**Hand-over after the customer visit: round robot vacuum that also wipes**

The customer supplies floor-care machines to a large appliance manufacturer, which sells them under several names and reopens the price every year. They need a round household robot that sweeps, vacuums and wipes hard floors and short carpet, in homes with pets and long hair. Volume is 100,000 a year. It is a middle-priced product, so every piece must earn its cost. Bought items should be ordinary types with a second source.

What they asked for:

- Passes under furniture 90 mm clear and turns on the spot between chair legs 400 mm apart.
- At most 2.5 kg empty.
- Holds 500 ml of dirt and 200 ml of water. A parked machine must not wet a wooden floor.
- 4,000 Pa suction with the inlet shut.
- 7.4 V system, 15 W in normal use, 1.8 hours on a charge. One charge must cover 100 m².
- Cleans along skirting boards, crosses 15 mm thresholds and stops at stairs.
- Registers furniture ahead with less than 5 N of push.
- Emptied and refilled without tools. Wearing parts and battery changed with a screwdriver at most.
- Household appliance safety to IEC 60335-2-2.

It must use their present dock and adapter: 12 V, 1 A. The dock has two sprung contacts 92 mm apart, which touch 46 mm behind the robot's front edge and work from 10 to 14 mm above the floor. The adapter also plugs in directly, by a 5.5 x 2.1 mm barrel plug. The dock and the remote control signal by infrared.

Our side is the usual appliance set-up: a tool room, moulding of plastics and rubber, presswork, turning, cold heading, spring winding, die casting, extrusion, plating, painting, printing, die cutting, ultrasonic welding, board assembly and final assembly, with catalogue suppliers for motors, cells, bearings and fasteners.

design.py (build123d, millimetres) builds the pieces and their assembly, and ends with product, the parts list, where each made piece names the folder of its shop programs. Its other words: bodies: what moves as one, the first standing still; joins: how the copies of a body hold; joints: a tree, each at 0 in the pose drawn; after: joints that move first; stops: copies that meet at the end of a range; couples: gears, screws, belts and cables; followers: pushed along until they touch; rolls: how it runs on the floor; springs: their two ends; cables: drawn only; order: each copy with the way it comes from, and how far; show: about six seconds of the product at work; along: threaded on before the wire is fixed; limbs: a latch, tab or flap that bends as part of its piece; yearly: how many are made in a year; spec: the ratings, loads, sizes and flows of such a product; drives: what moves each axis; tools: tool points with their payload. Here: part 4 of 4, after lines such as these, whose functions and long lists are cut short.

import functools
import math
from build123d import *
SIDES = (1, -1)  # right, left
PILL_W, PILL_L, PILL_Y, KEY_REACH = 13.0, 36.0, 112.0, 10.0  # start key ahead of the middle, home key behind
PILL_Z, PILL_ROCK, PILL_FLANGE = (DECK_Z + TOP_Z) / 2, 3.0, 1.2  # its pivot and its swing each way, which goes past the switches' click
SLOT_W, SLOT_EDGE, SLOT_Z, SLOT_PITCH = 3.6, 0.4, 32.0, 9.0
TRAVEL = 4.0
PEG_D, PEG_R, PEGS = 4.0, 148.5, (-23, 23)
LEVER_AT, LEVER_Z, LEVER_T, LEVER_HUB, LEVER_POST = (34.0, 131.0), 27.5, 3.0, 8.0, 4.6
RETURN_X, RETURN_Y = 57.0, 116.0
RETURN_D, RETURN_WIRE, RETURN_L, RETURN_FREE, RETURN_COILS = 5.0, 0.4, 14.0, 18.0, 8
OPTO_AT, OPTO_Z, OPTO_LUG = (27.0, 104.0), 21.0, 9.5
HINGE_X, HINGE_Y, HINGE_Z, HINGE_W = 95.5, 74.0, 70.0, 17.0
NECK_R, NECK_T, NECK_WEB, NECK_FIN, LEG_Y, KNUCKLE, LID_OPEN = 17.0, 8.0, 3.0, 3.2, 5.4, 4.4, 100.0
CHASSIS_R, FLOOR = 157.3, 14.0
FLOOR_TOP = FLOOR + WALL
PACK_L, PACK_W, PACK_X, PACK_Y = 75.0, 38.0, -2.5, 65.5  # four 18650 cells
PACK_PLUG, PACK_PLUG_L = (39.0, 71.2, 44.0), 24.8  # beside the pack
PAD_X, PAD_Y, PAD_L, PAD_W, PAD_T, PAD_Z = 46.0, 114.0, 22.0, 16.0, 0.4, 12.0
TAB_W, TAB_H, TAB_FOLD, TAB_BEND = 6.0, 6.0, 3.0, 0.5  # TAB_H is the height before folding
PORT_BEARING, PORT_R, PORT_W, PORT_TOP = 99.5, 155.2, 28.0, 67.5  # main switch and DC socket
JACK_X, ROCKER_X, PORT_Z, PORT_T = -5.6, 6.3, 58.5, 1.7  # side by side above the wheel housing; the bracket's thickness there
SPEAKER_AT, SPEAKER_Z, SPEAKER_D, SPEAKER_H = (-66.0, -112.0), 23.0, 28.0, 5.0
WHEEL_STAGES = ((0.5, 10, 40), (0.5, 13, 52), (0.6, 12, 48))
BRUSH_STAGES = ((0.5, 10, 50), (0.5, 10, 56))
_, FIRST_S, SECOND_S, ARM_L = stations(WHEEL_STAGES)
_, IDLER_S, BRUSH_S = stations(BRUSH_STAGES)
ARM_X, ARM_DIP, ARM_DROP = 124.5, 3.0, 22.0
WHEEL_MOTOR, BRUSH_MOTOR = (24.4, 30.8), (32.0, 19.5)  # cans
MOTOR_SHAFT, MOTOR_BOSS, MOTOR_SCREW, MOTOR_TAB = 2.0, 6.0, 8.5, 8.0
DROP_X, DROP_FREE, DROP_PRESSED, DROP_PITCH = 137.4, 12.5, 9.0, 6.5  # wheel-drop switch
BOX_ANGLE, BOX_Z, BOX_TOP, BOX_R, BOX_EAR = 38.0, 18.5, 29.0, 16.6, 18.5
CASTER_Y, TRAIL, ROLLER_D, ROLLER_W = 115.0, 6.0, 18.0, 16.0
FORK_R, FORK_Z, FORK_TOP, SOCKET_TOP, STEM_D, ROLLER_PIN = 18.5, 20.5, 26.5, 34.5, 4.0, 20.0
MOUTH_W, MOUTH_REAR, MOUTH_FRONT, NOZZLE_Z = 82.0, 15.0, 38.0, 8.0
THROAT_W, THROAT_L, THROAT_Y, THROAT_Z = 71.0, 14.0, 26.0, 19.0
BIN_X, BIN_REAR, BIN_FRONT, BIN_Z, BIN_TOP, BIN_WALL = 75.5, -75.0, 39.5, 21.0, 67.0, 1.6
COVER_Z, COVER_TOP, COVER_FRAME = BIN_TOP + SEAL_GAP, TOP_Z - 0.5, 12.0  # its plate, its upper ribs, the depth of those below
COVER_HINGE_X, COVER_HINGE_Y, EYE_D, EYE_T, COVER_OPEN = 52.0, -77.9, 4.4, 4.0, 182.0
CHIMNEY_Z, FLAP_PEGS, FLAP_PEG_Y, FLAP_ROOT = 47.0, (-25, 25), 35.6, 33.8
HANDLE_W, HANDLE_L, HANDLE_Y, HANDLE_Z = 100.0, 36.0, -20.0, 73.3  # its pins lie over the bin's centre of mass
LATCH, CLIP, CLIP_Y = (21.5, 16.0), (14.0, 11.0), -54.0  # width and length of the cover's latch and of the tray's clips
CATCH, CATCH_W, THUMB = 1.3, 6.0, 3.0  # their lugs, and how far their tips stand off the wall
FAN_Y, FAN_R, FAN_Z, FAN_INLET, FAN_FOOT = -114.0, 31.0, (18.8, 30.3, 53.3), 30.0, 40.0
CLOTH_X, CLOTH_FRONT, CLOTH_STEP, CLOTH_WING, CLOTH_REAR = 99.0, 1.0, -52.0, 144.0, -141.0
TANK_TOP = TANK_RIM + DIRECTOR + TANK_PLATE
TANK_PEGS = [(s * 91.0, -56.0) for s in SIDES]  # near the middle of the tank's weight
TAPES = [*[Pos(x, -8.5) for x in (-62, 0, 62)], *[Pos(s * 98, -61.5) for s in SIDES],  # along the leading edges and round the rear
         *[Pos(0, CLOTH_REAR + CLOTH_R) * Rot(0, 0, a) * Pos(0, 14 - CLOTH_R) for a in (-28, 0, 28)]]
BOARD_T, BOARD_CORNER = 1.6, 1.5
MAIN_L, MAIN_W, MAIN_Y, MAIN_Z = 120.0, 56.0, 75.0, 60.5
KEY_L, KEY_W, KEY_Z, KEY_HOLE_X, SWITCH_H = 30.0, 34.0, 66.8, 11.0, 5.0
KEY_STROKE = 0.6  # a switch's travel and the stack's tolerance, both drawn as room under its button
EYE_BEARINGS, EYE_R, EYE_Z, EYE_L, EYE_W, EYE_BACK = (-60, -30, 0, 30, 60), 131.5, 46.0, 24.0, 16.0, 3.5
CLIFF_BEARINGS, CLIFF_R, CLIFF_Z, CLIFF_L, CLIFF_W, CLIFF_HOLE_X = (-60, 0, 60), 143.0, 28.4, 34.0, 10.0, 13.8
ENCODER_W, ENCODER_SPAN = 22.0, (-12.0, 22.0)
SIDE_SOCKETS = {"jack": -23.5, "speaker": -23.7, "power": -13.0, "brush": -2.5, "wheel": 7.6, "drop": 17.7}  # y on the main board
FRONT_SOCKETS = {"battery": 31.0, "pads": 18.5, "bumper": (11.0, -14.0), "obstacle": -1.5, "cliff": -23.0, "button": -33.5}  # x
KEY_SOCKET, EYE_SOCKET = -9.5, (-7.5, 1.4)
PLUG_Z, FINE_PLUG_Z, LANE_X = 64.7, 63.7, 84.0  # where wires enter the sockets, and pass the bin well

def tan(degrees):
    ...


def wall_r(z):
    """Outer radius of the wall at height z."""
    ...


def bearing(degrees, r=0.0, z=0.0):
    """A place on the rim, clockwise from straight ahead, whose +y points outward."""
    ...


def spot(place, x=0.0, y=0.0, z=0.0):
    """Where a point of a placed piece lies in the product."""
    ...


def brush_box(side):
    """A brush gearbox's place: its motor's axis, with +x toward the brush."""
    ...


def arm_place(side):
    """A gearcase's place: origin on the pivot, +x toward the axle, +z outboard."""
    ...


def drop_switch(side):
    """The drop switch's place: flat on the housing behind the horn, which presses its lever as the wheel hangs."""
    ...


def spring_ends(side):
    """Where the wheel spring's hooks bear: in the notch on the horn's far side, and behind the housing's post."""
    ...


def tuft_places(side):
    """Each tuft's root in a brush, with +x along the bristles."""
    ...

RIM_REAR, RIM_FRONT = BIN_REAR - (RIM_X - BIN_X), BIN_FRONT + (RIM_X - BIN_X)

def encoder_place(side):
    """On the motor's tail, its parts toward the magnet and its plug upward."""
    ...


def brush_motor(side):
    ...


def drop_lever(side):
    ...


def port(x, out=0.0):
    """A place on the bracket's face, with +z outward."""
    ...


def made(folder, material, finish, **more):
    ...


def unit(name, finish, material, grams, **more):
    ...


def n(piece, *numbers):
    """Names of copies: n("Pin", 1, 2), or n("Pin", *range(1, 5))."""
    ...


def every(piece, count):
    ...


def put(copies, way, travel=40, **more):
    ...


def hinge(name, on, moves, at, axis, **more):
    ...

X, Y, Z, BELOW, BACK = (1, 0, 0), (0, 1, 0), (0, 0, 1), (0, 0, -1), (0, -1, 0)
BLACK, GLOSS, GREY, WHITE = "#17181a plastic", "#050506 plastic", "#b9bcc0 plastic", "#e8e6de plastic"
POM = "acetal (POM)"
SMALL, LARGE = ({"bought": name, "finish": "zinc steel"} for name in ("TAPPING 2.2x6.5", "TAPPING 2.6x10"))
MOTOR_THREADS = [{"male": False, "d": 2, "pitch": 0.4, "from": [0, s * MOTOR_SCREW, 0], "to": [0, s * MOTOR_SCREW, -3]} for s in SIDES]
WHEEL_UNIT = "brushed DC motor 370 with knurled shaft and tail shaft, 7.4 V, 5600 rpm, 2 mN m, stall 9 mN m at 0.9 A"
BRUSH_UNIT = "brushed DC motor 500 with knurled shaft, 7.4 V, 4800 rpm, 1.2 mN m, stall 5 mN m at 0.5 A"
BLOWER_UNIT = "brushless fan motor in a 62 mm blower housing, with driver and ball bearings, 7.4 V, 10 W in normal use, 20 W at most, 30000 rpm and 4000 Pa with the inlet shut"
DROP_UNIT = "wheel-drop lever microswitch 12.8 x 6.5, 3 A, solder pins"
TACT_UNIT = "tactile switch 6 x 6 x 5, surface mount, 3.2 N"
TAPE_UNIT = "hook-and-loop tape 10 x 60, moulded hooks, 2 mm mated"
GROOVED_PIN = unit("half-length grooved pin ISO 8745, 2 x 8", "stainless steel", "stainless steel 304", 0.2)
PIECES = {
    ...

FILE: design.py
    "First gear": made("first_gear", POM, WHITE),
    "Second gear": made("second_gear", POM, WHITE),
    "Axle gear": made("axle_gear", POM, WHITE),
    "Axle": made("axle", "stainless steel 304", "stainless steel"),
    "Wheel hub": made("wheel_hub", "ABS", "#3a3b3e plastic"),
    "Tyre": made("tyre", "TPE", "#c9c9c7 plastic"),
    "Wheel spring": made("wheel_spring", "stainless steel 304", "stainless steel"),
    "Brush case": made("brush_case", "PA6", "#2c3f8f plastic"),
    "Brush cover": made("brush_cover", "PA6", "#2c3f8f plastic"),
    "Brush idler": made("brush_idler", POM, WHITE),
    "Brush gear": made("brush_gear", POM, WHITE),
    "Felt washer": made("felt_washer", "felt", "grey"),
    "Right brush": made("right_brush", "TPU", GREY),
    "Left brush": made("left_brush", "TPU", GREY),
    "Caster fork": made("caster_fork", POM, BLACK),
    "Caster stem": made("caster_stem", "stainless steel 304", "stainless steel"),
    "Caster roller": made("caster_roller", POM, "#3a3b3e plastic"),
    "Nozzle": made("nozzle", "ABS", BLACK),
    "Scraper lip": made("scraper_lip", "TPE", "#d2601a plastic"),
    "Scraper plate": made("scraper_plate", "stainless steel 430", "stainless steel"),
    "Nozzle gasket": made("nozzle_gasket", "foam", "black"),
    "Bin": made("bin", "ABS", "clear"),
    "Bin cover": made("bin_cover", "ABS", "clear"),
    "Cover gasket": made("cover_gasket", "foam", "black"),
    "Filter gasket": made("filter_gasket", "foam", "black"),
    "Bin handle": made("bin_handle", "ABS", "#d2601a plastic"),
    "Inlet flap": made("inlet_flap", "silicone", "clear"),
    "Filter tray": made("filter_tray", "PP", "#55585c plastic"),
    "Coarse filter": made("coarse_filter", "fabric", "grey"),
    "Duct": made("duct", "ABS", BLACK),
    "Outlet gasket": made("outlet_gasket", "foam", "black"),
    "Blower gasket": made("blower_gasket", "foam", "black"),
    "Blower cup": made("blower_cup", "rubber EPDM", "black rubber"),
    "Exhaust foam": made("exhaust_foam", "foam", "#303236"),
    "Battery pad": made("battery_pad", "foam", "black"),
    "Battery door": made("battery_door", "ABS", BLACK),
    "Charging pad": made("charging_pad", "brass C260", "nickel", set=True),
    "Sensor shade": made("sensor_shade", "ABS", BLACK),
    "Cliff holder": made("cliff_holder", "ABS", BLACK),
    "Cliff lens": made("cliff_lens", "PC", "#1a0c10 plastic"),
    "Main board": made("main_board", "FR4", "green"),
    "Button board": made("button_board", "FR4", "green"),
    "Obstacle board": made("obstacle_board", "FR4", "green"),
    "Cliff board": made("cliff_board", "FR4", "green"),
    "Encoder board": made("encoder_board", "FR4", "green"),
    "Tank base": made("tank_base", "ABS", "#3c4650 plastic"),
    "Tank top": made("tank_top", "ABS", "#3c4650 plastic"),
    "Tank plug": made("tank_plug", "silicone", "#d2601a plastic"),
    "Wick": made("wick", "felt", "white"),
    "Cloth": made("cloth", "fabric", "#8fc3ea"),
    "Wheel motor": unit(WHEEL_UNIT, "zinc steel", "steel", 50, threads=MOTOR_THREADS),
    "Wheel motor shaft": unit(WHEEL_UNIT, "steel", "steel", 1.1),
    "Brush motor": unit(BRUSH_UNIT, "zinc steel", "steel", 44, threads=MOTOR_THREADS),
    "Brush motor shaft": unit(BRUSH_UNIT, "steel", "steel", 0.7),
    "Blower": unit(BLOWER_UNIT, "#26272a plastic", "PBT-GF30", 55),
    "Impeller": unit(BLOWER_UNIT, WHITE, "PBT-GF30", 15),
    "Battery": unit("lithium-ion battery pack 2S2P 18650, 7.4 V 4400 mAh, with protection board and thermistor", "#2d6fc2 plastic", "PVC", 200),
    "Battery plug": unit("in-line plug pair Micro-Fit 3.0, 3-pole, 8.5 A, keyed and latched", BLACK, "pa6", 2),
    "HEPA filter": unit("pleated HEPA filter 141 x 33 x 8, with pull tab", "white", "paper", 10),
    "Speaker": unit("mylar voice speaker 28 mm, 8 ohm 0.5 W", BLACK, "steel", 5.5),
    "Bumper switch": unit("slotted optical switch with lug and leads, 3.3 V 10 mA", BLACK, "PC", 1),
    "Drop switch": unit(DROP_UNIT, BLACK, "pbt", 0.5),
    "Drop switch lever": unit(DROP_UNIT, "stainless steel", "stainless steel 301", 0.1),
    "Start switch": unit(TACT_UNIT, BLACK, "pa6", 0.25),
    "Start switch button": unit(TACT_UNIT, GREY, "pom", 0.03),
    "Home switch": unit(TACT_UNIT, BLACK, "pa6", 0.25),
    "Home switch button": unit(TACT_UNIT, GREY, "pom", 0.03),
    "Main switch": unit("snap-in rocker switch 15 x 10.5, cut-out 13.5 x 8.5 in a panel to 1.8 thick, 1-pole, 6 A", BLACK, "pa6", 2),
    "DC socket": unit("DC barrel socket 5.5 x 2.1, M8, 12 V 1 A", BLACK, "pa6", 2.5, threads=[{"male": True, "d": 8, "pitch": 1, "from": [0, 0, 0], "to": [0, 0, -8]}]),
    "Socket nut": unit("panel nut M8 x 1", "nickel", "brass", 0.6, threads=[{"male": False, "d": 8, "pitch": 1, "from": [0, 0, 0], "to": [0, 0, 2]}]),
    "Encoder magnet": unit("push-on encoder disc of rubber-bonded ferrite, 14 x 3, 12 poles, for a 2 mm shaft", "#3b3532", "ferrite", 1.7),
    "Axle bush": unit("sintered bronze bush 4 x 8 x 4", "bronze", "sintered bronze", 1),
    "Tuft": unit("tuft of nylon bristles 0.2 x 53", "#dcdcd8 plastic", "PA6", 0.25, flexible=True),
    "Tank grommet": unit("rubber mounting grommet, groove 8 x 1.5, bore 5", "black rubber", "rubber EPDM", 0.35),
    "Hook tape": unit(TAPE_UNIT, "white", "fabric", 0.2),
    "Loop tape": unit(TAPE_UNIT, "white", "fabric", 0.2),
    "Cloth binding": unit("polyester binding tape, 10 wide, folded", "#c3d6f2", "fabric", 1.5),
    "Lever screw": unit("flange head tapping screw 2.2 x 8", "zinc steel", "steel", 0.45, threads=[{"male": True, "d": 2.2, "pitch": -0.99, "from": [0, 0, 0], "to": [0, 0, -8]}]),
    "Lid magnet": {"bought": "MAGNET 6x1.5"},
    "Deck magnet": {"bought": "MAGNET 6x1.5"},
    "Bin magnet": {"bought": "MAGNET 6x1.5"},
    "Caster ring": {"bought": "ORING 3.2x0.8"},
    "Hinge pin": unit("centre-grooved pin ISO 8742, 2 x 28", "stainless steel", "stainless steel 304", 0.7),
    "Roller pin": {"bought": "ISO2338 2x20", "finish": "stainless steel"},
    "Handle pin": GROOVED_PIN,
    "Cover pin": GROOVED_PIN,
    "Gear pin": {"bought": "ISO2338 2x12"},
    "Idler pin": {"bought": "ISO2338 2x12"},
    "Wheel motor screw": {"bought": "ISO7045 M2x4"},  # the motor screws have a locking patch
    "Brush motor screw": {"bought": "ISO7045 M2x4"},
    "Strip screw": {"bought": "TAPPING 2.2x8", "finish": "blackened steel"},
    "Brush screw": {"bought": "TAPPING 2.6x10", "finish": "blackened steel"},  # it only keeps the brush on; the square drives
    "Obstacle board screw": {"bought": "TAPPING 2.2x8", "finish": "zinc steel"},
    "Scraper screw": unit("countersunk tapping screw ISO 7050, 2.2 x 12", "zinc steel", "steel", 0.3, threads=[{"male": True, "d": 2.2, "pitch": -0.99, "from": [0, 0, -0.8], "to": [0, 0, -12]}]),
    **{f"{use} screw": LARGE for use in ("Shell", "Housing", "Brush case")},
    **{f"{use} screw": SMALL for use in ("Panel", "Button board", "Bumper switch", "Gearcase", "Duct", "Door", "Main board", "Cliff board")},
}

BODIES = {
    "frame": ["Chassis-1"],
    "lid": ["Lid-1", "Silver strip-1", *every("Hinge pin", 2), *every("Lid magnet", 2)],
    "button": ["Button cap-1"],
    "start key": ["Start switch button-1"],
    "home key": ["Home switch button-1"],
    "bumper": ["Bumper-1", "Infrared window-1", "Bumper strip-1", *every("Strip screw", 6)],
    "caster": ["Caster fork-1", "Caster stem-1", "Caster ring-1", "Roller pin-1"],
    "roller": ["Caster roller-1"],
    "impeller": ["Impeller-1"],
    "bin": ["Bin-1", "Bin magnet-1", "Inlet flap-1", "Filter tray-1", "Filter gasket-1", "Coarse filter-1", "HEPA filter-1", *every("Cover pin", 2)],
    "bin cover": ["Bin cover-1", "Cover gasket-1", *every("Handle pin", 2)],
    "handle": ["Bin handle-1"],
    "tank": ["Tank base-1", "Tank top-1", "Tank plug-1", "Cloth-1", "Cloth binding-1", *every("Wick", 4), *every("Hook tape", len(TAPES)), *every("Loop tape", len(TAPES))],
}
KEYS, BIN_LIFT, LATCH_OPEN = (("start", 1), ("home", -1)), 70, 4.5
JOINTS = [
    hinge("lid", "frame", "lid", (0, HINGE_Y, HINGE_Z), (-1, 0, 0), range=[0, LID_OPEN], holds_by="hand"),
    hinge("button", "frame", "button", (0, PILL_Y, PILL_Z), (-1, 0, 0), range=[-PILL_ROCK, PILL_ROCK], holds_by="hand"),
    *[{"name": f"{key} key", "type": "slide", "on": "frame", "moves": f"{key} key", "at": [0, PILL_Y + s * KEY_REACH, KEY_Z + SWITCH_H], "axis": list(BELOW), "range": [0, KEY_STROKE]} for key, s in KEYS],
    # struck on a flank, the bumper rocks up to 1.1 degrees about the far peg, and the near lever trips at 0.6; only the slide is listed
    {"name": "bumper", "type": "slide", "on": "frame", "moves": "bumper", "at": [0, PEG_R, FLOOR_TOP], "axis": list(BACK), "range": [0, TRAVEL]},
    hinge("caster swivel", "frame", "caster", (0, CASTER_Y, FORK_TOP + 4), Z),
    hinge("caster roller", "caster", "roller", (0, CASTER_Y - TRAIL, ROLLER_D / 2), X),
    hinge("fan", "frame", "impeller", (0, FAN_Y, FAN_Z[1]), Z),
    {"name": "bin", "type": "slide", "on": "frame", "moves": "bin", "at": [0, HANDLE_Y, BIN_Z], "axis": list(Z), "range": [0, BIN_LIFT], "comes_out": True, "after": {"lid": LID_OPEN}, "holds_by": "hand"},
    hinge("bin cover", "bin", "bin cover", (0, COVER_HINGE_Y, BIN_TOP), X, range=[0, COVER_OPEN], after={"lid": LID_OPEN, "bin": BIN_LIFT, "cover latch": LATCH_OPEN}, holds_by=["cover latch", "Bin-1"]),
    # the tank floats, so the cloth bears its weight and none of the robot's; pulled by its tab, the beads come out of the grommets
    {"name": "tank", "type": "slide", "on": "frame", "moves": "tank", "at": [0, TANK_PEGS[0][1], FLOOR_TOP], "axis": list(BELOW), "range": [round(TANK_TOP - FLOOR, 2), 15], "comes_out": True, "lifted": True,
     "holds_by": ["Tank top-1", "Tank grommet-1"]},
    hinge("bin handle", "bin cover", "handle", (0, HANDLE_Y, HANDLE_Z), X, range=[0, 180], after={"lid": LID_OPEN}, holds_by="hand"),
]
STOPS = [
    {"joint": "lid", "at": 0, "between": ["Lid-1", "Upper shell-1"]},
    {"joint": "lid", "at": LID_OPEN, "between": ["Lid-1", "Front panel-1"]},
    {"joint": "bin cover", "at": COVER_OPEN, "between": ["Bin cover-1", "Bin-1"]},
    {"joint": "tank", "at": round(TANK_TOP - FLOOR, 2), "between": ["Tank top-1", "Chassis-1"]},
    *[{"joint": "button", "at": at, "between": ["Button cap-1", "Upper shell-1"]} for at in (-PILL_ROCK, PILL_ROCK)],
    *[{"joint": "bumper", "at": at, "between": ["Bumper strip-1", "Chassis-1"]} for at in (0, TRAVEL)],
]
# "glue" on the strip, window, gaskets, foams and hook tape is their adhesive film
JOINS = [
    ["Grille-1", "Upper shell-1", "snap"], ["Silver strip-1", "Lid-1", "glue"], ["Infrared window-1", "Bumper-1", "glue"],
    ["Start switch-1", "Button board-1", "solder"], ["Home switch-1", "Button board-1", "solder"], ["Caster stem-1", "Caster fork-1", "press"], ["Roller pin-1", "Caster fork-1", "snap"],
    ["Nozzle gasket-1", "Nozzle-1", "glue"], ["Filter tray-1", "Bin-1", "snap"], ["Filter gasket-1", "Filter tray-1", "press"], ["Filter tray-1", "Coarse filter-1", "overmould"],
    ["Cover gasket-1", "Bin cover-1", "glue"], ["Filter gasket-1", "HEPA filter-1", "glue"], ["Inlet flap-1", "Bin-1", "press"], ["Bin magnet-1", "Bin-1", "glue"],
    ["Outlet gasket-1", "Duct-1", "glue"], ["Blower gasket-1", "Blower-1", "glue"], ["Blower-1", "Blower cup-1", "press"], ["Blower cup-1", "Chassis-1", "press"],
    ["Exhaust foam-1", "Chassis-1", "glue"], ["Battery pad-1", "Chassis-1", "glue"], ["Speaker-1", "Chassis-1", "glue"], ["Main switch-1", "Chassis-1", "snap"],
    ["Tank top-1", "Tank base-1", "weld"], ["Tank plug-1", "Tank top-1", "press"], *[[wick, "Tank base-1", "press"] for wick in every("Wick", 4)],
    *[[tape, "Tank base-1", "glue"] for tape in every("Hook tape", len(TAPES))], *[[tape, "Cloth-1", "sew"] for tape in (*every("Loop tape", len(TAPES)), "Cloth binding-1")],
    *[[f"Cliff lens-{k}", f"Cliff holder-{(k + 1) // 2}", "glue"] for k in range(1, 7)],
]
FOLLOWERS = [{"joint": f"{key} key", "between": [f"{key.title()} switch button-1", "Button cap-1"], "toward": -1} for key, _ in KEYS]
COUPLES, SPRINGS, DRIVES, ARM_STEPS, BOX_STEPS = [], [], [], [], []

for k, (side, hand) in enumerate(zip(SIDES, ("right", "left")), 1):
    one = lambda piece: f"{piece}-{k}"
    pair = lambda piece: n(piece, 2 * k - 1, 2 * k)
    trio = lambda piece: n(piece, 3 * k - 2, 3 * k - 1, 3 * k)
    case, housing, brush = (f"{hand.title()} {piece}-1" for piece in ("gearcase", "wheel housing", "brush"))
    arm, box, out, inward, brush_pinion = arm_place(side), brush_box(side), (side, 0, 0), (-side, 0, 0), f"Pinion-{k + 2}"
    BODIES |= {
        f"{hand} arm": [case, *map(one, ("Gearcase cover", "Wheel motor", "Encoder board")), *trio("Gearcase screw"), *pair("Wheel motor screw"), *pair("Gear pin"), *pair("Axle bush")],
        f"{hand} wheel": [*map(one, ("Wheel hub", "Tyre", "Axle", "Axle gear"))],
        f"{hand} second gear": [one("Second gear")],
        f"{hand} first gear": [one("First gear")],
        f"{hand} wheel rotor": [*map(one, ("Wheel motor shaft", "Pinion", "Encoder magnet"))],
        f"{hand} drop lever": [one("Drop switch lever")],
        f"{hand} brush": [brush, *map(one, ("Brush gear", "Brush screw", "Felt washer")), *trio("Tuft")],
        f"{hand} idler": [one("Brush idler")],
        f"{hand} brush rotor": [one("Brush motor shaft"), brush_pinion],
        f"{hand} bumper lever": [one("Bumper lever")],
    }
    JOINTS += [
        hinge(f"{hand} suspension", "frame", f"{hand} arm", spot(arm), X, range=[0, ARM_DROP], lifted=True),
        *[hinge(f"{hand} {name}", f"{hand} arm", f"{hand} {name}", spot(arm, s), (-1, 0, 0)) for name, s in (("wheel", ARM_L), ("second gear", SECOND_S), ("first gear", FIRST_S), ("wheel rotor", 0))],
        # the lever's spring and stop are inside the bought switch and not drawn
        hinge(f"{hand} drop lever", "frame", f"{hand} drop lever", spot(drop_lever(side)), (0, 0, side), range=[0, DROP_PRESSED + 1.5]),
        *[hinge(f"{hand} {name}", "frame", f"{hand} {name}", spot(box, s, 0, BOX_Z + 5), (0, 0, side)) for name, s in (("brush", BRUSH_S), ("idler", IDLER_S), ("brush rotor", 0))],
        hinge(f"{hand} bumper lever", "frame", f"{hand} bumper lever", (side * LEVER_AT[0], LEVER_AT[1], LEVER_Z), (0, 0, -side), range=[0, 7]),
    ]
    STOPS += [{"joint": f"{hand} suspension", "at": at, "between": [case, housing]} for at in (0, ARM_DROP)]
    meshes = (("second gear", "wheel", WHEEL_STAGES[2], one("Second gear"), one("Axle gear")), ("first gear", "second gear", WHEEL_STAGES[1], one("First gear"), one("Second gear")),
              ("wheel rotor", "first gear", WHEEL_STAGES[0], one("Pinion"), one("First gear")), ("idler", "brush", BRUSH_STAGES[1], one("Brush idler"), one("Brush gear")),
              ("brush rotor", "idler", BRUSH_STAGES[0], brush_pinion, one("Brush idler")))
    COUPLES += [{"follows": f"{hand} {a}", "drive": f"{hand} {b}", "ratio": -stage[2] / stage[1], "between": [p, q]} for a, b, stage, p, q in meshes]
    FOLLOWERS += [{"joint": f"{hand} bumper lever", "between": [one("Bumper lever"), "Bumper-1"], "toward": -1},
                  {"joint": f"{hand} drop lever", "between": [one("Drop switch lever"), case], "toward": -1}]
    SPRINGS += [{"copy": one("Wheel spring"), "from": ["frame", list(spring_ends(side)[1])], "to": [f"{hand} arm", list(spring_ends(side)[0])]},
                {"copy": one("Bumper spring"), "from": ["frame", [side * RETURN_X, RETURN_Y, LEVER_Z]], "to": [f"{hand} bumper lever", [side * RETURN_X, RETURN_Y + RETURN_L, LEVER_Z]]}]
    DRIVES += [{"joint": f"{hand} wheel", "by": [one("Wheel motor"), one("Wheel motor shaft")], "rated": 0.09, "peak": 0.3, "speed": 520, "brake": False},
               {"joint": f"{hand} brush", "by": [one("Brush motor"), one("Brush motor shaft")], "rated": 0.025, "peak": 0.1, "speed": 1000, "brake": False}]
    JOINS += [
        [pair("Axle bush")[0], case, "press"], [pair("Axle bush")[1], one("Gearcase cover"), "press"],
        [one("Pinion"), one("Wheel motor shaft"), "press"], [one("Encoder magnet"), one("Wheel motor shaft"), "press"], [one("Encoder board"), one("Wheel motor"), "solder"],
        [one("Axle gear"), one("Axle"), "press"], [one("Wheel hub"), one("Axle"), "press"], [one("Tyre"), one("Wheel hub"), "press"],
        [brush_pinion, one("Brush motor shaft"), "press"], *[[brush, tuft, "overmould"] for tuft in trio("Tuft")],
        [one("Hinge pin"), "Lid-1", "press"], [one("Lid magnet"), "Lid-1", "glue"], [one("Deck magnet"), "Upper shell-1", "glue"], [one("Handle pin"), "Bin cover-1", "press"],
        [one("Charging pad"), "Chassis-1", "stake"], [one("Tank grommet"), "Chassis-1", "snap"], [one("Cover pin"), "Bin-1", "press"],
    ]
    ARM_STEPS += [
        {"group": f"{hand} wheel", "steps": [{"put": [one("Wheel hub")]}, put(one("Tyre"), inward)]},
        {"group": f"{hand} axle", "steps": [{"put": [one("Axle")]}, put(one("Axle gear"), inward)]},
        {"group": f"{hand} cover", "steps": [{"put": [one("Gearcase cover")]}, put(pair("Axle bush")[1], inward)]},
        {"group": f"{hand} arm", "steps": [
            {"put": [case]}, put([pair("Axle bush")[0], *pair("Gear pin")], out), put([one("Wheel motor"), one("Wheel motor shaft")], inward, 50), put(pair("Wheel motor screw"), out),
            put(one("Pinion"), out), put(f"@{hand} axle", out), put(one("First gear"), out), put(one("Second gear"), out), put(f"@{hand} cover", out), put(trio("Gearcase screw"), out),
            put(f"@{hand} wheel", inward, 50), put(one("Encoder board"), inward), put(one("Encoder magnet"), inward)]},
        put(f"@{hand} arm", Z, 80), put(housing, Z, 80), put(trio("Housing screw"), Z, 60), put([one("Drop switch"), one("Drop switch lever")], Z),
    ]
    BOX_STEPS += [
        {"group": f"{hand} brush motor", "steps": [{"put": [one("Brush cover")]}, put([one("Brush motor"), one("Brush motor shaft")], Z), put(pair("Brush motor screw"), BELOW), put(brush_pinion, BELOW)]},
        {"group": f"{hand} brush drive", "steps": [{"put": [one("Brush case")]}, put(one("Idler pin"), Z), put(one("Brush gear"), Z), put(one("Brush idler"), Z), put(f"@{hand} brush motor", Z)]},
        put(f"@{hand} brush drive", Z, 70), put(pair("Brush case screw"), Z, 60), put(one("Felt washer"), BELOW),
        {"group": f"{hand} brush", "steps": [{"put": [brush]}, *[put(tuft, Plane(Rot(box.orientation) * place).x_dir, 15) for tuft, place in zip(trio("Tuft"), tuft_places(side))]]},
    ]

PORT_OUT = spot(bearing(PORT_BEARING, 1))
ORDER = [
    {"put": ["Chassis-1"]},
    put(every("Charging pad", 2), BELOW), put(every("Tank grommet", 2), BELOW), put("Battery pad-1", BELOW, 60),
    put(every("Cliff holder", 3), Z), put(every("Cliff lens", 6), Z), put(every("Cliff board", 3), Z), put(every("Cliff board screw", 6), Z),
    *ARM_STEPS, put("DC socket-1", PORT_OUT), {"put": ["Socket nut-1"], "path": [[round(-14.6 * v, 3) for v in PORT_OUT], [0, 0, 30]]},
    put("Main switch-1", PORT_OUT), put(every("Wheel spring", 2), Z), *BOX_STEPS,
    put("Nozzle-1", BELOW), put("Scraper lip-1", BELOW), put("Scraper plate-1", BELOW), put(every("Scraper screw", 5), BELOW), put("Nozzle gasket-1", Z, 70),
    put(["Blower cup-1", "Exhaust foam-1", "Speaker-1"], Z, 60), put(["Blower-1", "Impeller-1"], Z, 60), put("Blower gasket-1", Z),
    {"group": "duct", "steps": [{"put": ["Duct-1"]}, put("Outlet gasket-1", Y)]},
    put("@duct", Z), put(every("Duct screw", 2), Z),
    put(every("Bumper switch", 2), Z, 60), put(every("Bumper switch screw", 2), Z, 60), put(every("Bumper lever", 2), Z), put(every("Lever screw", 2), Z), put(every("Bumper spring", 2), Z),
    put([*every("Obstacle board", 5), "Main board-1"], Z), put(every("Sensor shade", 5), Z), put([*every("Obstacle board screw", 5), *every("Main board screw", 4)], Z),
    put("Battery plug-1", BELOW, 60), put("Battery-1", BELOW, 60), put("Battery door-1", BELOW), put(every("Door screw", 2), BELOW),
    {"group": "lid", "steps": [{"put": ["Lid-1"]}, put("Silver strip-1", Z), put(every("Lid magnet", 2), BELOW), put("Hinge pin-1", X), put("Hinge pin-2", (-1, 0, 0))]},
    {"group": "button board", "steps": [{"put": ["Button board-1"]}, *[put([f"{key.title()} switch-1", f"{key.title()} switch button-1"], Z) for key, _ in KEYS]]},
    {"group": "top", "steps": [
        {"put": ["Upper shell-1"]}, put("Grille-1", BACK), put(every("Deck magnet", 2), Z), put("@button board", BELOW, 70), put(every("Button board screw", 2), BELOW, 70),
        put("@lid", Z), put("Button cap-1", Z), put("Front panel-1", Z), put(every("Panel screw", 6), BELOW, 70)]},
    {"group": "tray", "steps": [{"put": ["Filter tray-1"]}, put("Coarse filter-1", Z)]},
    {"group": "filter", "steps": [{"put": ["HEPA filter-1"]}, put("Filter gasket-1", BELOW)]},
    {"group": "bin cover", "steps": [{"put": ["Bin cover-1"]}, put("Cover gasket-1", BELOW), put("Bin handle-1", Z), put("Handle pin-1", X), put("Handle pin-2", (-1, 0, 0))]},
    {"group": "bin", "steps": [
        {"put": ["Bin-1"]}, put("Bin magnet-1", Z), put("Inlet flap-1", Z), put("@tray", Z), put("@filter", Z), put("@bin cover", Z), put("Cover pin-1", X), put("Cover pin-2", (-1, 0, 0))]},
    put("@bin", Z, 70), put("@top", Z, 80), put(every("Shell screw", 6), BELOW, 70),
    {"group": "bumper", "steps": [{"put": ["Bumper-1"]}, put("Infrared window-1", Y)]},
    put("@bumper", Y, 170), put("Bumper strip-1", BELOW), put(every("Strip screw", 6), BELOW),
    put(["@right brush"], BELOW), put(["@left brush"], BELOW), put(every("Brush screw", 2), BELOW),
    {"group": "roller", "steps": [{"put": ["Caster roller-1"]}, put("Roller pin-1", X)]},
    {"group": "caster", "steps": [{"put": ["Caster fork-1"]}, put("Caster stem-1", BELOW), put("Caster ring-1", Z), put("@roller", BELOW)]},
    put("@caster", BELOW),
    {"group": "tank", "steps": [
        {"put": ["Tank base-1"]}, put("Tank top-1", Z), put("Tank plug-1", Z), put(every("Wick", 4), BELOW),
        put([*every("Hook tape", len(TAPES)), *every("Loop tape", len(TAPES))], BELOW), put("Cloth-1", BELOW), put("Cloth binding-1", BELOW)]},
    put("@tank", BELOW),
]


def lead(d, colour, *corners):
    """A wire or bundle in straight runs, each corner rounded to more than three diameters."""
    points = [Vector(corner) for corner in corners]
    ways = [(b - a).normalized() for a, b in zip(points, points[1:])]
    through = [(points[0], ways[0])]
    for corner, before, after in zip(points[1:], ways, ways[1:]):
        reach = 3.4 * d * tan(before.get_angle(after) / 2)
        through += [(corner - before * reach, before), (corner + after * reach, after)]
    through.append((points[-1], ways[-1]))
    return {"d": d, "finish": f"{colour} plastic", "through": [["frame", [round(v, 2) for v in at], [round(v, 3) for v in way]] for at, way in through]}


def cores(d, starts, run, ends, colours=("red", "black", "white")):
    shifts = [Vector(1, 1, 1) * 0.85 * d * ((len(starts) - 1) / 2 - k) for k in range(len(starts))]
    return [lead(d, colour, *start, *[Vector(corner) + shift for corner in run], *end) for colour, shift, start, end in zip(colours, shifts, starts, ends)]


def abreast(corners, pitch, poles=(1, 0, -1)):
    """Three wires side by side at a plug, each on its pole, counted in pitches from the plug's middle."""
    return [[Vector(corner) + Vector(pitch) * k for corner in corners] for k in poles]


def leaving(point, way, length):
    return [Vector(point), Vector(point) + Vector(way) * length]


def to_side(side, socket, length, aside=0.0, z=PLUG_Z):
    """The last run into a socket on the main board's right or left edge."""
    return leaving((side * MAIN_L / 2, MAIN_Y + SIDE_SOCKETS[socket] + aside, z), (side, 0, 0), length)[::-1]


def to_front(x, length, z=FINE_PLUG_Z):
    return leaving((x, MAIN_Y + MAIN_W / 2, z), Y, length)[::-1]


def lane(side, z):
    """Beside the bin well, behind its guides, and up to the main board."""
    return [(side * LANE_X, 8, z), (side * LANE_X, 28, z + 36.5)]


# Supply rails
#   VBAT  pack, 7.4 V (8.4 V full), 6 A fuse; the charger feeds it 1 A from 12 V at the socket or the pads
#   VSYS  VBAT after the main switch, which cuts every drive; 2 A in use, 3.4 A at full suction, 5.8 A with all motors stalled as well
#   +3V3  converter from VSYS, 2 A; 0.5 A for controller, radio, gyroscope, sensors and voice
# Loads, their drivers or inputs, and their cables
#   wheel motors, 0.9 A stalled     TB6612 bridges, 1.2 A each         five-wire leads, J7 and J8
#   wheel encoders                  timer inputs                       the same leads
#   brush motors, 0.5 A stalled     low-side switches with shunts      twin wires, J9 and J10 (GH)
#   fan, 1.35 A, 2.7 A at most      its own driver; PWM and speed      four-wire lead, J5
#   drop switches                   inputs that stop the drives        twin wires, J11 and J12 (SH)
#   bin switch, of Hall type        input that stops the fan           leaded, at the main board's rear edge facing the bin's magnet
#   bumper switches                 inputs                             three-wire leads, J13 and J14
#   obstacle and cliff boards       analogue inputs, pulsed emitters   harnesses, J15 and J16
#   button board; speaker           two inputs and lamps; amplifier    J17; twin wire, J6 (ZH)
#   pack; main switch               fuse; VSYS                         J1, by a plug in the pack's bay; J2
#   DC socket; charging pads        a diode each, then the charger     J3; J4 (PH); they carry the charging current only, 0.85 A
CABLES = [
    *cores(1.7, [leaving(spot(port(ROCKER_X), 1.9, y, -11.6), BACK, 14) for y in (-3, 3)], [(128, -57, 45), (104, -58, 29), (LANE_X, -60, 29), *lane(1, 28)],
           [to_side(1, "power", LANE_X - MAIN_L / 2 + a / 3, a) for a in (2.5, -2.5)]),
    *cores(1.3, [leaving(spot(port(JACK_X), 1.2, y, -15.3), (-0.06, -1, 0), 22) for y in (-2.2, 2.2)], [(128, -55, 25), (LANE_X, -56, 24), *lane(1, 24)],
           [to_side(1, "jack", LANE_X - MAIN_L / 2 + a / 2, a) for a in (1, -1)], ("black", "red")),
    *cores(1.3, abreast(leaving((-FAN_R, FAN_Y, FAN_Z[1] + 4), (-1, 0, 0), 14), (0, 0, 1.4)), [(-LANE_X, -87, 28), *lane(-1, 28)],
           abreast(to_side(-1, "power", LANE_X - MAIN_L / 2), (0, 2.5, 0), (-0.5, 0.5, 1.5)), ("white", "black", "red")),
    *cores(1.1, [leaving((SPEAKER_AT[0] + x, SPEAKER_AT[1] + 6.7, SPEAKER_Z - 4.2), Y, 12) for x in (1, -1)], [(-LANE_X, -83, 24), *lane(-1, 24)],
           [to_side(-1, "speaker", LANE_X - MAIN_L / 2 + a / 2, 0.75 * a, FINE_PLUG_Z) for a in (-1, 1)], ("black", "red")),
    *[lead(1.3, colour, *leaving((s * PAD_X, PAD_Y - PAD_W / 2 + TAB_FOLD / 2, FLOOR + PAD_T), Z, 23), (FRONT_SOCKETS["pads"] + s, 110, 38), *to_front(FRONT_SOCKETS["pads"] + s, 7, PLUG_Z))
      for s, colour in zip(SIDES, ("red", "black"))],
    *cores(0.8, abreast(leaving((-KEY_L / 2, PILL_Y + KEY_SOCKET, KEY_Z + BOARD_T + 1.5), (-1, 0, 0), 40), Y, (2.5, 1.5, 0.5)), [(-55, 120, 67)],
           abreast(to_front(FRONT_SOCKETS["button"], 16.5), X, (2.5, 1.5, 0.5))),  # a loop lets the shell be lifted before this is unplugged
]
for k, d, colour in ((1, 1.7, "red"), (0, 1.1, "yellow"), (-1, 1.7, "black")):  # the pack's lead, long enough to draw it from its bay; and on from the plug
    x, rear, front, z, socket = PACK_PLUG[0], PACK_PLUG[1] - PACK_PLUG_L / 2, PACK_PLUG[1] + PACK_PLUG_L / 2, PACK_PLUG[2] + 3 * k, FRONT_SOCKETS["battery"] + 3.5 * k
    loop, low = rear - 8.2 - 2.2 * k, 26 - 3 * k
    CABLES += [lead(d, colour, *leaving((PACK_X + PACK_L / 2, 74, low), X, 6), (x + 2, loop, low), (x, loop, z), (x, rear, z)),
               lead(d, colour, *leaving((x, front, z), Y, 9), (socket, 112, z), *to_front(socket, 9, PLUG_Z))]
for k, a in enumerate(EYE_BEARINGS):  # in both harnesses the boards' red cores are spliced at the plug, and so are their black ones
    x, s, y, z = FRONT_SOCKETS["obstacle"] + a / 12, math.copysign(1, a), *((118, 61) if abs(a) == 60 else (123, 63.5))
    rim = [(s * 105, 86, z), (s * 68, 113, z), (s * 48, y, z)] if abs(a) == 60 else []
    plug = leaving(spot(bearing(a, EYE_R, EYE_Z + BOARD_T), *EYE_SOCKET, 4.3), Z, z - EYE_Z - 6)
    CABLES += cores(0.8, abreast(plug, spot(bearing(a, 1)), (-2, -1, 2)), [*rim, (x, y, z)], abreast(to_front(FRONT_SOCKETS["obstacle"], 5), X, (6, 5, k - 6)))
for k, a in enumerate(CLIFF_BEARINGS):
    x, s = FRONT_SOCKETS["cliff"] + a / 30, math.copysign(1, a)
    rim = [spot(bearing(s * b, CLIFF_R - 2, 41)) for b in (45, 30, 18)] if a else []
    CABLES += cores(0.8, abreast(leaving(spot(bearing(a, CLIFF_R, CLIFF_Z + BOARD_T + 4.3)), Z, 7), spot(bearing(a), 1), (-0.5, 0.5, 1.5)), [*rim, (x, 111, 46)],
                    abreast(to_front(FRONT_SOCKETS["cliff"], 8), X, (2.5, 1.5, k - 2.5)))
for k, (side, hand) in enumerate(zip(SIDES, ("right", "left"))):
    x, tabs = FRONT_SOCKETS["bumper"][k], sorted((spot(brush_motor(side), 0, t * MOTOR_TAB, -BRUSH_MOTOR[1] - 3.2) for t in SIDES), key=lambda p: p[1])
    wheel = cores(1.2, abreast(leaving(spot(encoder_place(side), 0, ENCODER_SPAN[1], 3.5), Z, 9), (0, 2, 0), (2, 0, -2)), [(side * 87.5, 45, 61), (side * 82, 56, 57.5), (side * 82, 72, 57.5)],
                  abreast(to_side(side, "wheel", 22), (0, 2, 0), (2, 0, -2)), ("black", "white", "red")[::side])
    for wire in wheel:  # a free loop from the arm to the first fixed point
        wire["through"][:4] = [[f"{hand} arm", *wire["through"][0][1:]]]
    CABLES += [
        *wheel,
        lead(1.0, "red", *leaving(tabs[0], Z, 4), (side * 72, 68, 58), *to_side(side, "brush", 8, -0.6 * side)),
        lead(1.0, "black", *leaving(tabs[1], Z, 5), *to_side(side, "brush", 5.3, 0.6 * side)),
        *cores(0.8, [leaving(spot(drop_switch(side), pin, -4.2, -side * 0.6), (side * lean, 0, 1), 5.6) for pin, lean in ((-5.08, 0), (0, 0.3))],
               [(side * 143.4, 18.5, 60.5), (side * 142, 42, 60.5), (side * 116, 48, 59.5), (side * 90, 49, 54), (side * 85, 56, 53.5), (side * 85, 80, 53.5)], [to_side(side, "drop", 22, a, FINE_PLUG_Z) for a in (0.5, -0.5)]),
        *cores(0.8, abreast(leaving((side * (OPTO_AT[0] - 3), OPTO_AT[1] - 4, OPTO_Z + 7), (-side, 0, 0), abs(side * (OPTO_AT[0] - 3) - x)), Y), [(x, 110, 50)], abreast(to_front(x, 7), X), ("red", "white", "black")),
    ]

product = {
    "name": "Round robot vacuum and mop",
    "yearly": 100000,
    "pieces": PIECES,
    "bodies": BODIES,
    "joins": JOINS,
    "joints": JOINTS,
    "stops": STOPS,
    "couples": COUPLES,
    "followers": FOLLOWERS,
    "springs": SPRINGS,
    "limbs": [{"name": "flap", "of": "Inlet flap-1", "box": [[-THROAT_W, 0, -1], [THROAT_W, FLAP_ROOT, 2]], "at": [0, FLAP_ROOT, CHIMNEY_Z + 0.25], "axis": [-1, 0, 0], "range": [0, 60]},
              {"name": "cover latch", "of": "Bin cover-1", "box": [[-LATCH[0], RIM_FRONT, BIN_Z], [LATCH[0], RIM_FRONT + 2 * THUMB, COVER_Z - 0.5]], "at": [0, RIM_FRONT + 1, COVER_Z], "axis": list(X), "range": [0, LATCH_OPEN],
               "after": {"lid": LID_OPEN, "bin": BIN_LIFT}}],
    "drives": [*DRIVES, {"joint": "fan", "by": ["Blower-1", "Impeller-1"], "rated": 0.004, "peak": 0.008, "speed": 180000, "brake": False}],
    "tools": [{"on": "Tank base-1", "at": [0, CLOTH_STEP - 12, TANK_TOP / 2], "payload_kg": 0.2}],  # a full tank
    "rolls": {"along": list(Y), "wheels": [["right wheel", "Tyre-1"], ["left wheel", "Tyre-2"], ["caster roller", "Caster roller-1"]]},
    "cables": CABLES,
    "order": ORDER,
    "show": [
        {"move": {"button": PILL_ROCK}, "seconds": 0.2},
        {"move": {"button": 0, "flap": 60, "roll": 300, "right brush": 1080, "left brush": 1080, "fan": 3600}, "seconds": 2, "steady": True},
        {"move": {"bumper": TRAVEL}, "seconds": 0.3},
        {"move": {"bumper": 0, "roll": 150, "caster swivel": 180, "right brush": 1800, "left brush": 1800, "fan": 6000}, "seconds": 1.3},
        {"move": {"flap": 0, "right suspension": ARM_DROP, "left suspension": ARM_DROP}, "seconds": 0.4},
        {"move": {"right suspension": 0, "left suspension": 0}, "seconds": 0.4},
        {"move": {"lid": LID_OPEN}, "seconds": 0.8},
        {"move": {"bin handle": 90}, "seconds": 0.4},
        {"move": {"bin": BIN_LIFT}, "seconds": 0.8},
        {"move": {"bin handle": 0, "cover latch": LATCH_OPEN}, "seconds": 0.3},
        {"move": {"bin cover": 110}, "seconds": 0.6},
    ],
    "spec": {"size": [320, 320, 78], "grams": 2000, "volts": 7.4, "watts": 15, "run_hours": 1.8,
             # the bore is a little less than the width of the grille's slots; the throat is 71 x 14
             "flows": [{"of": "air", "bar": 0.04, "in": [0, THROAT_Y, NOZZLE_Z + 2], "out": [0, 1 - wall_r(SLOT_Z), SLOT_Z], "open": {"flap": 60}, "bore": 3}]},
}
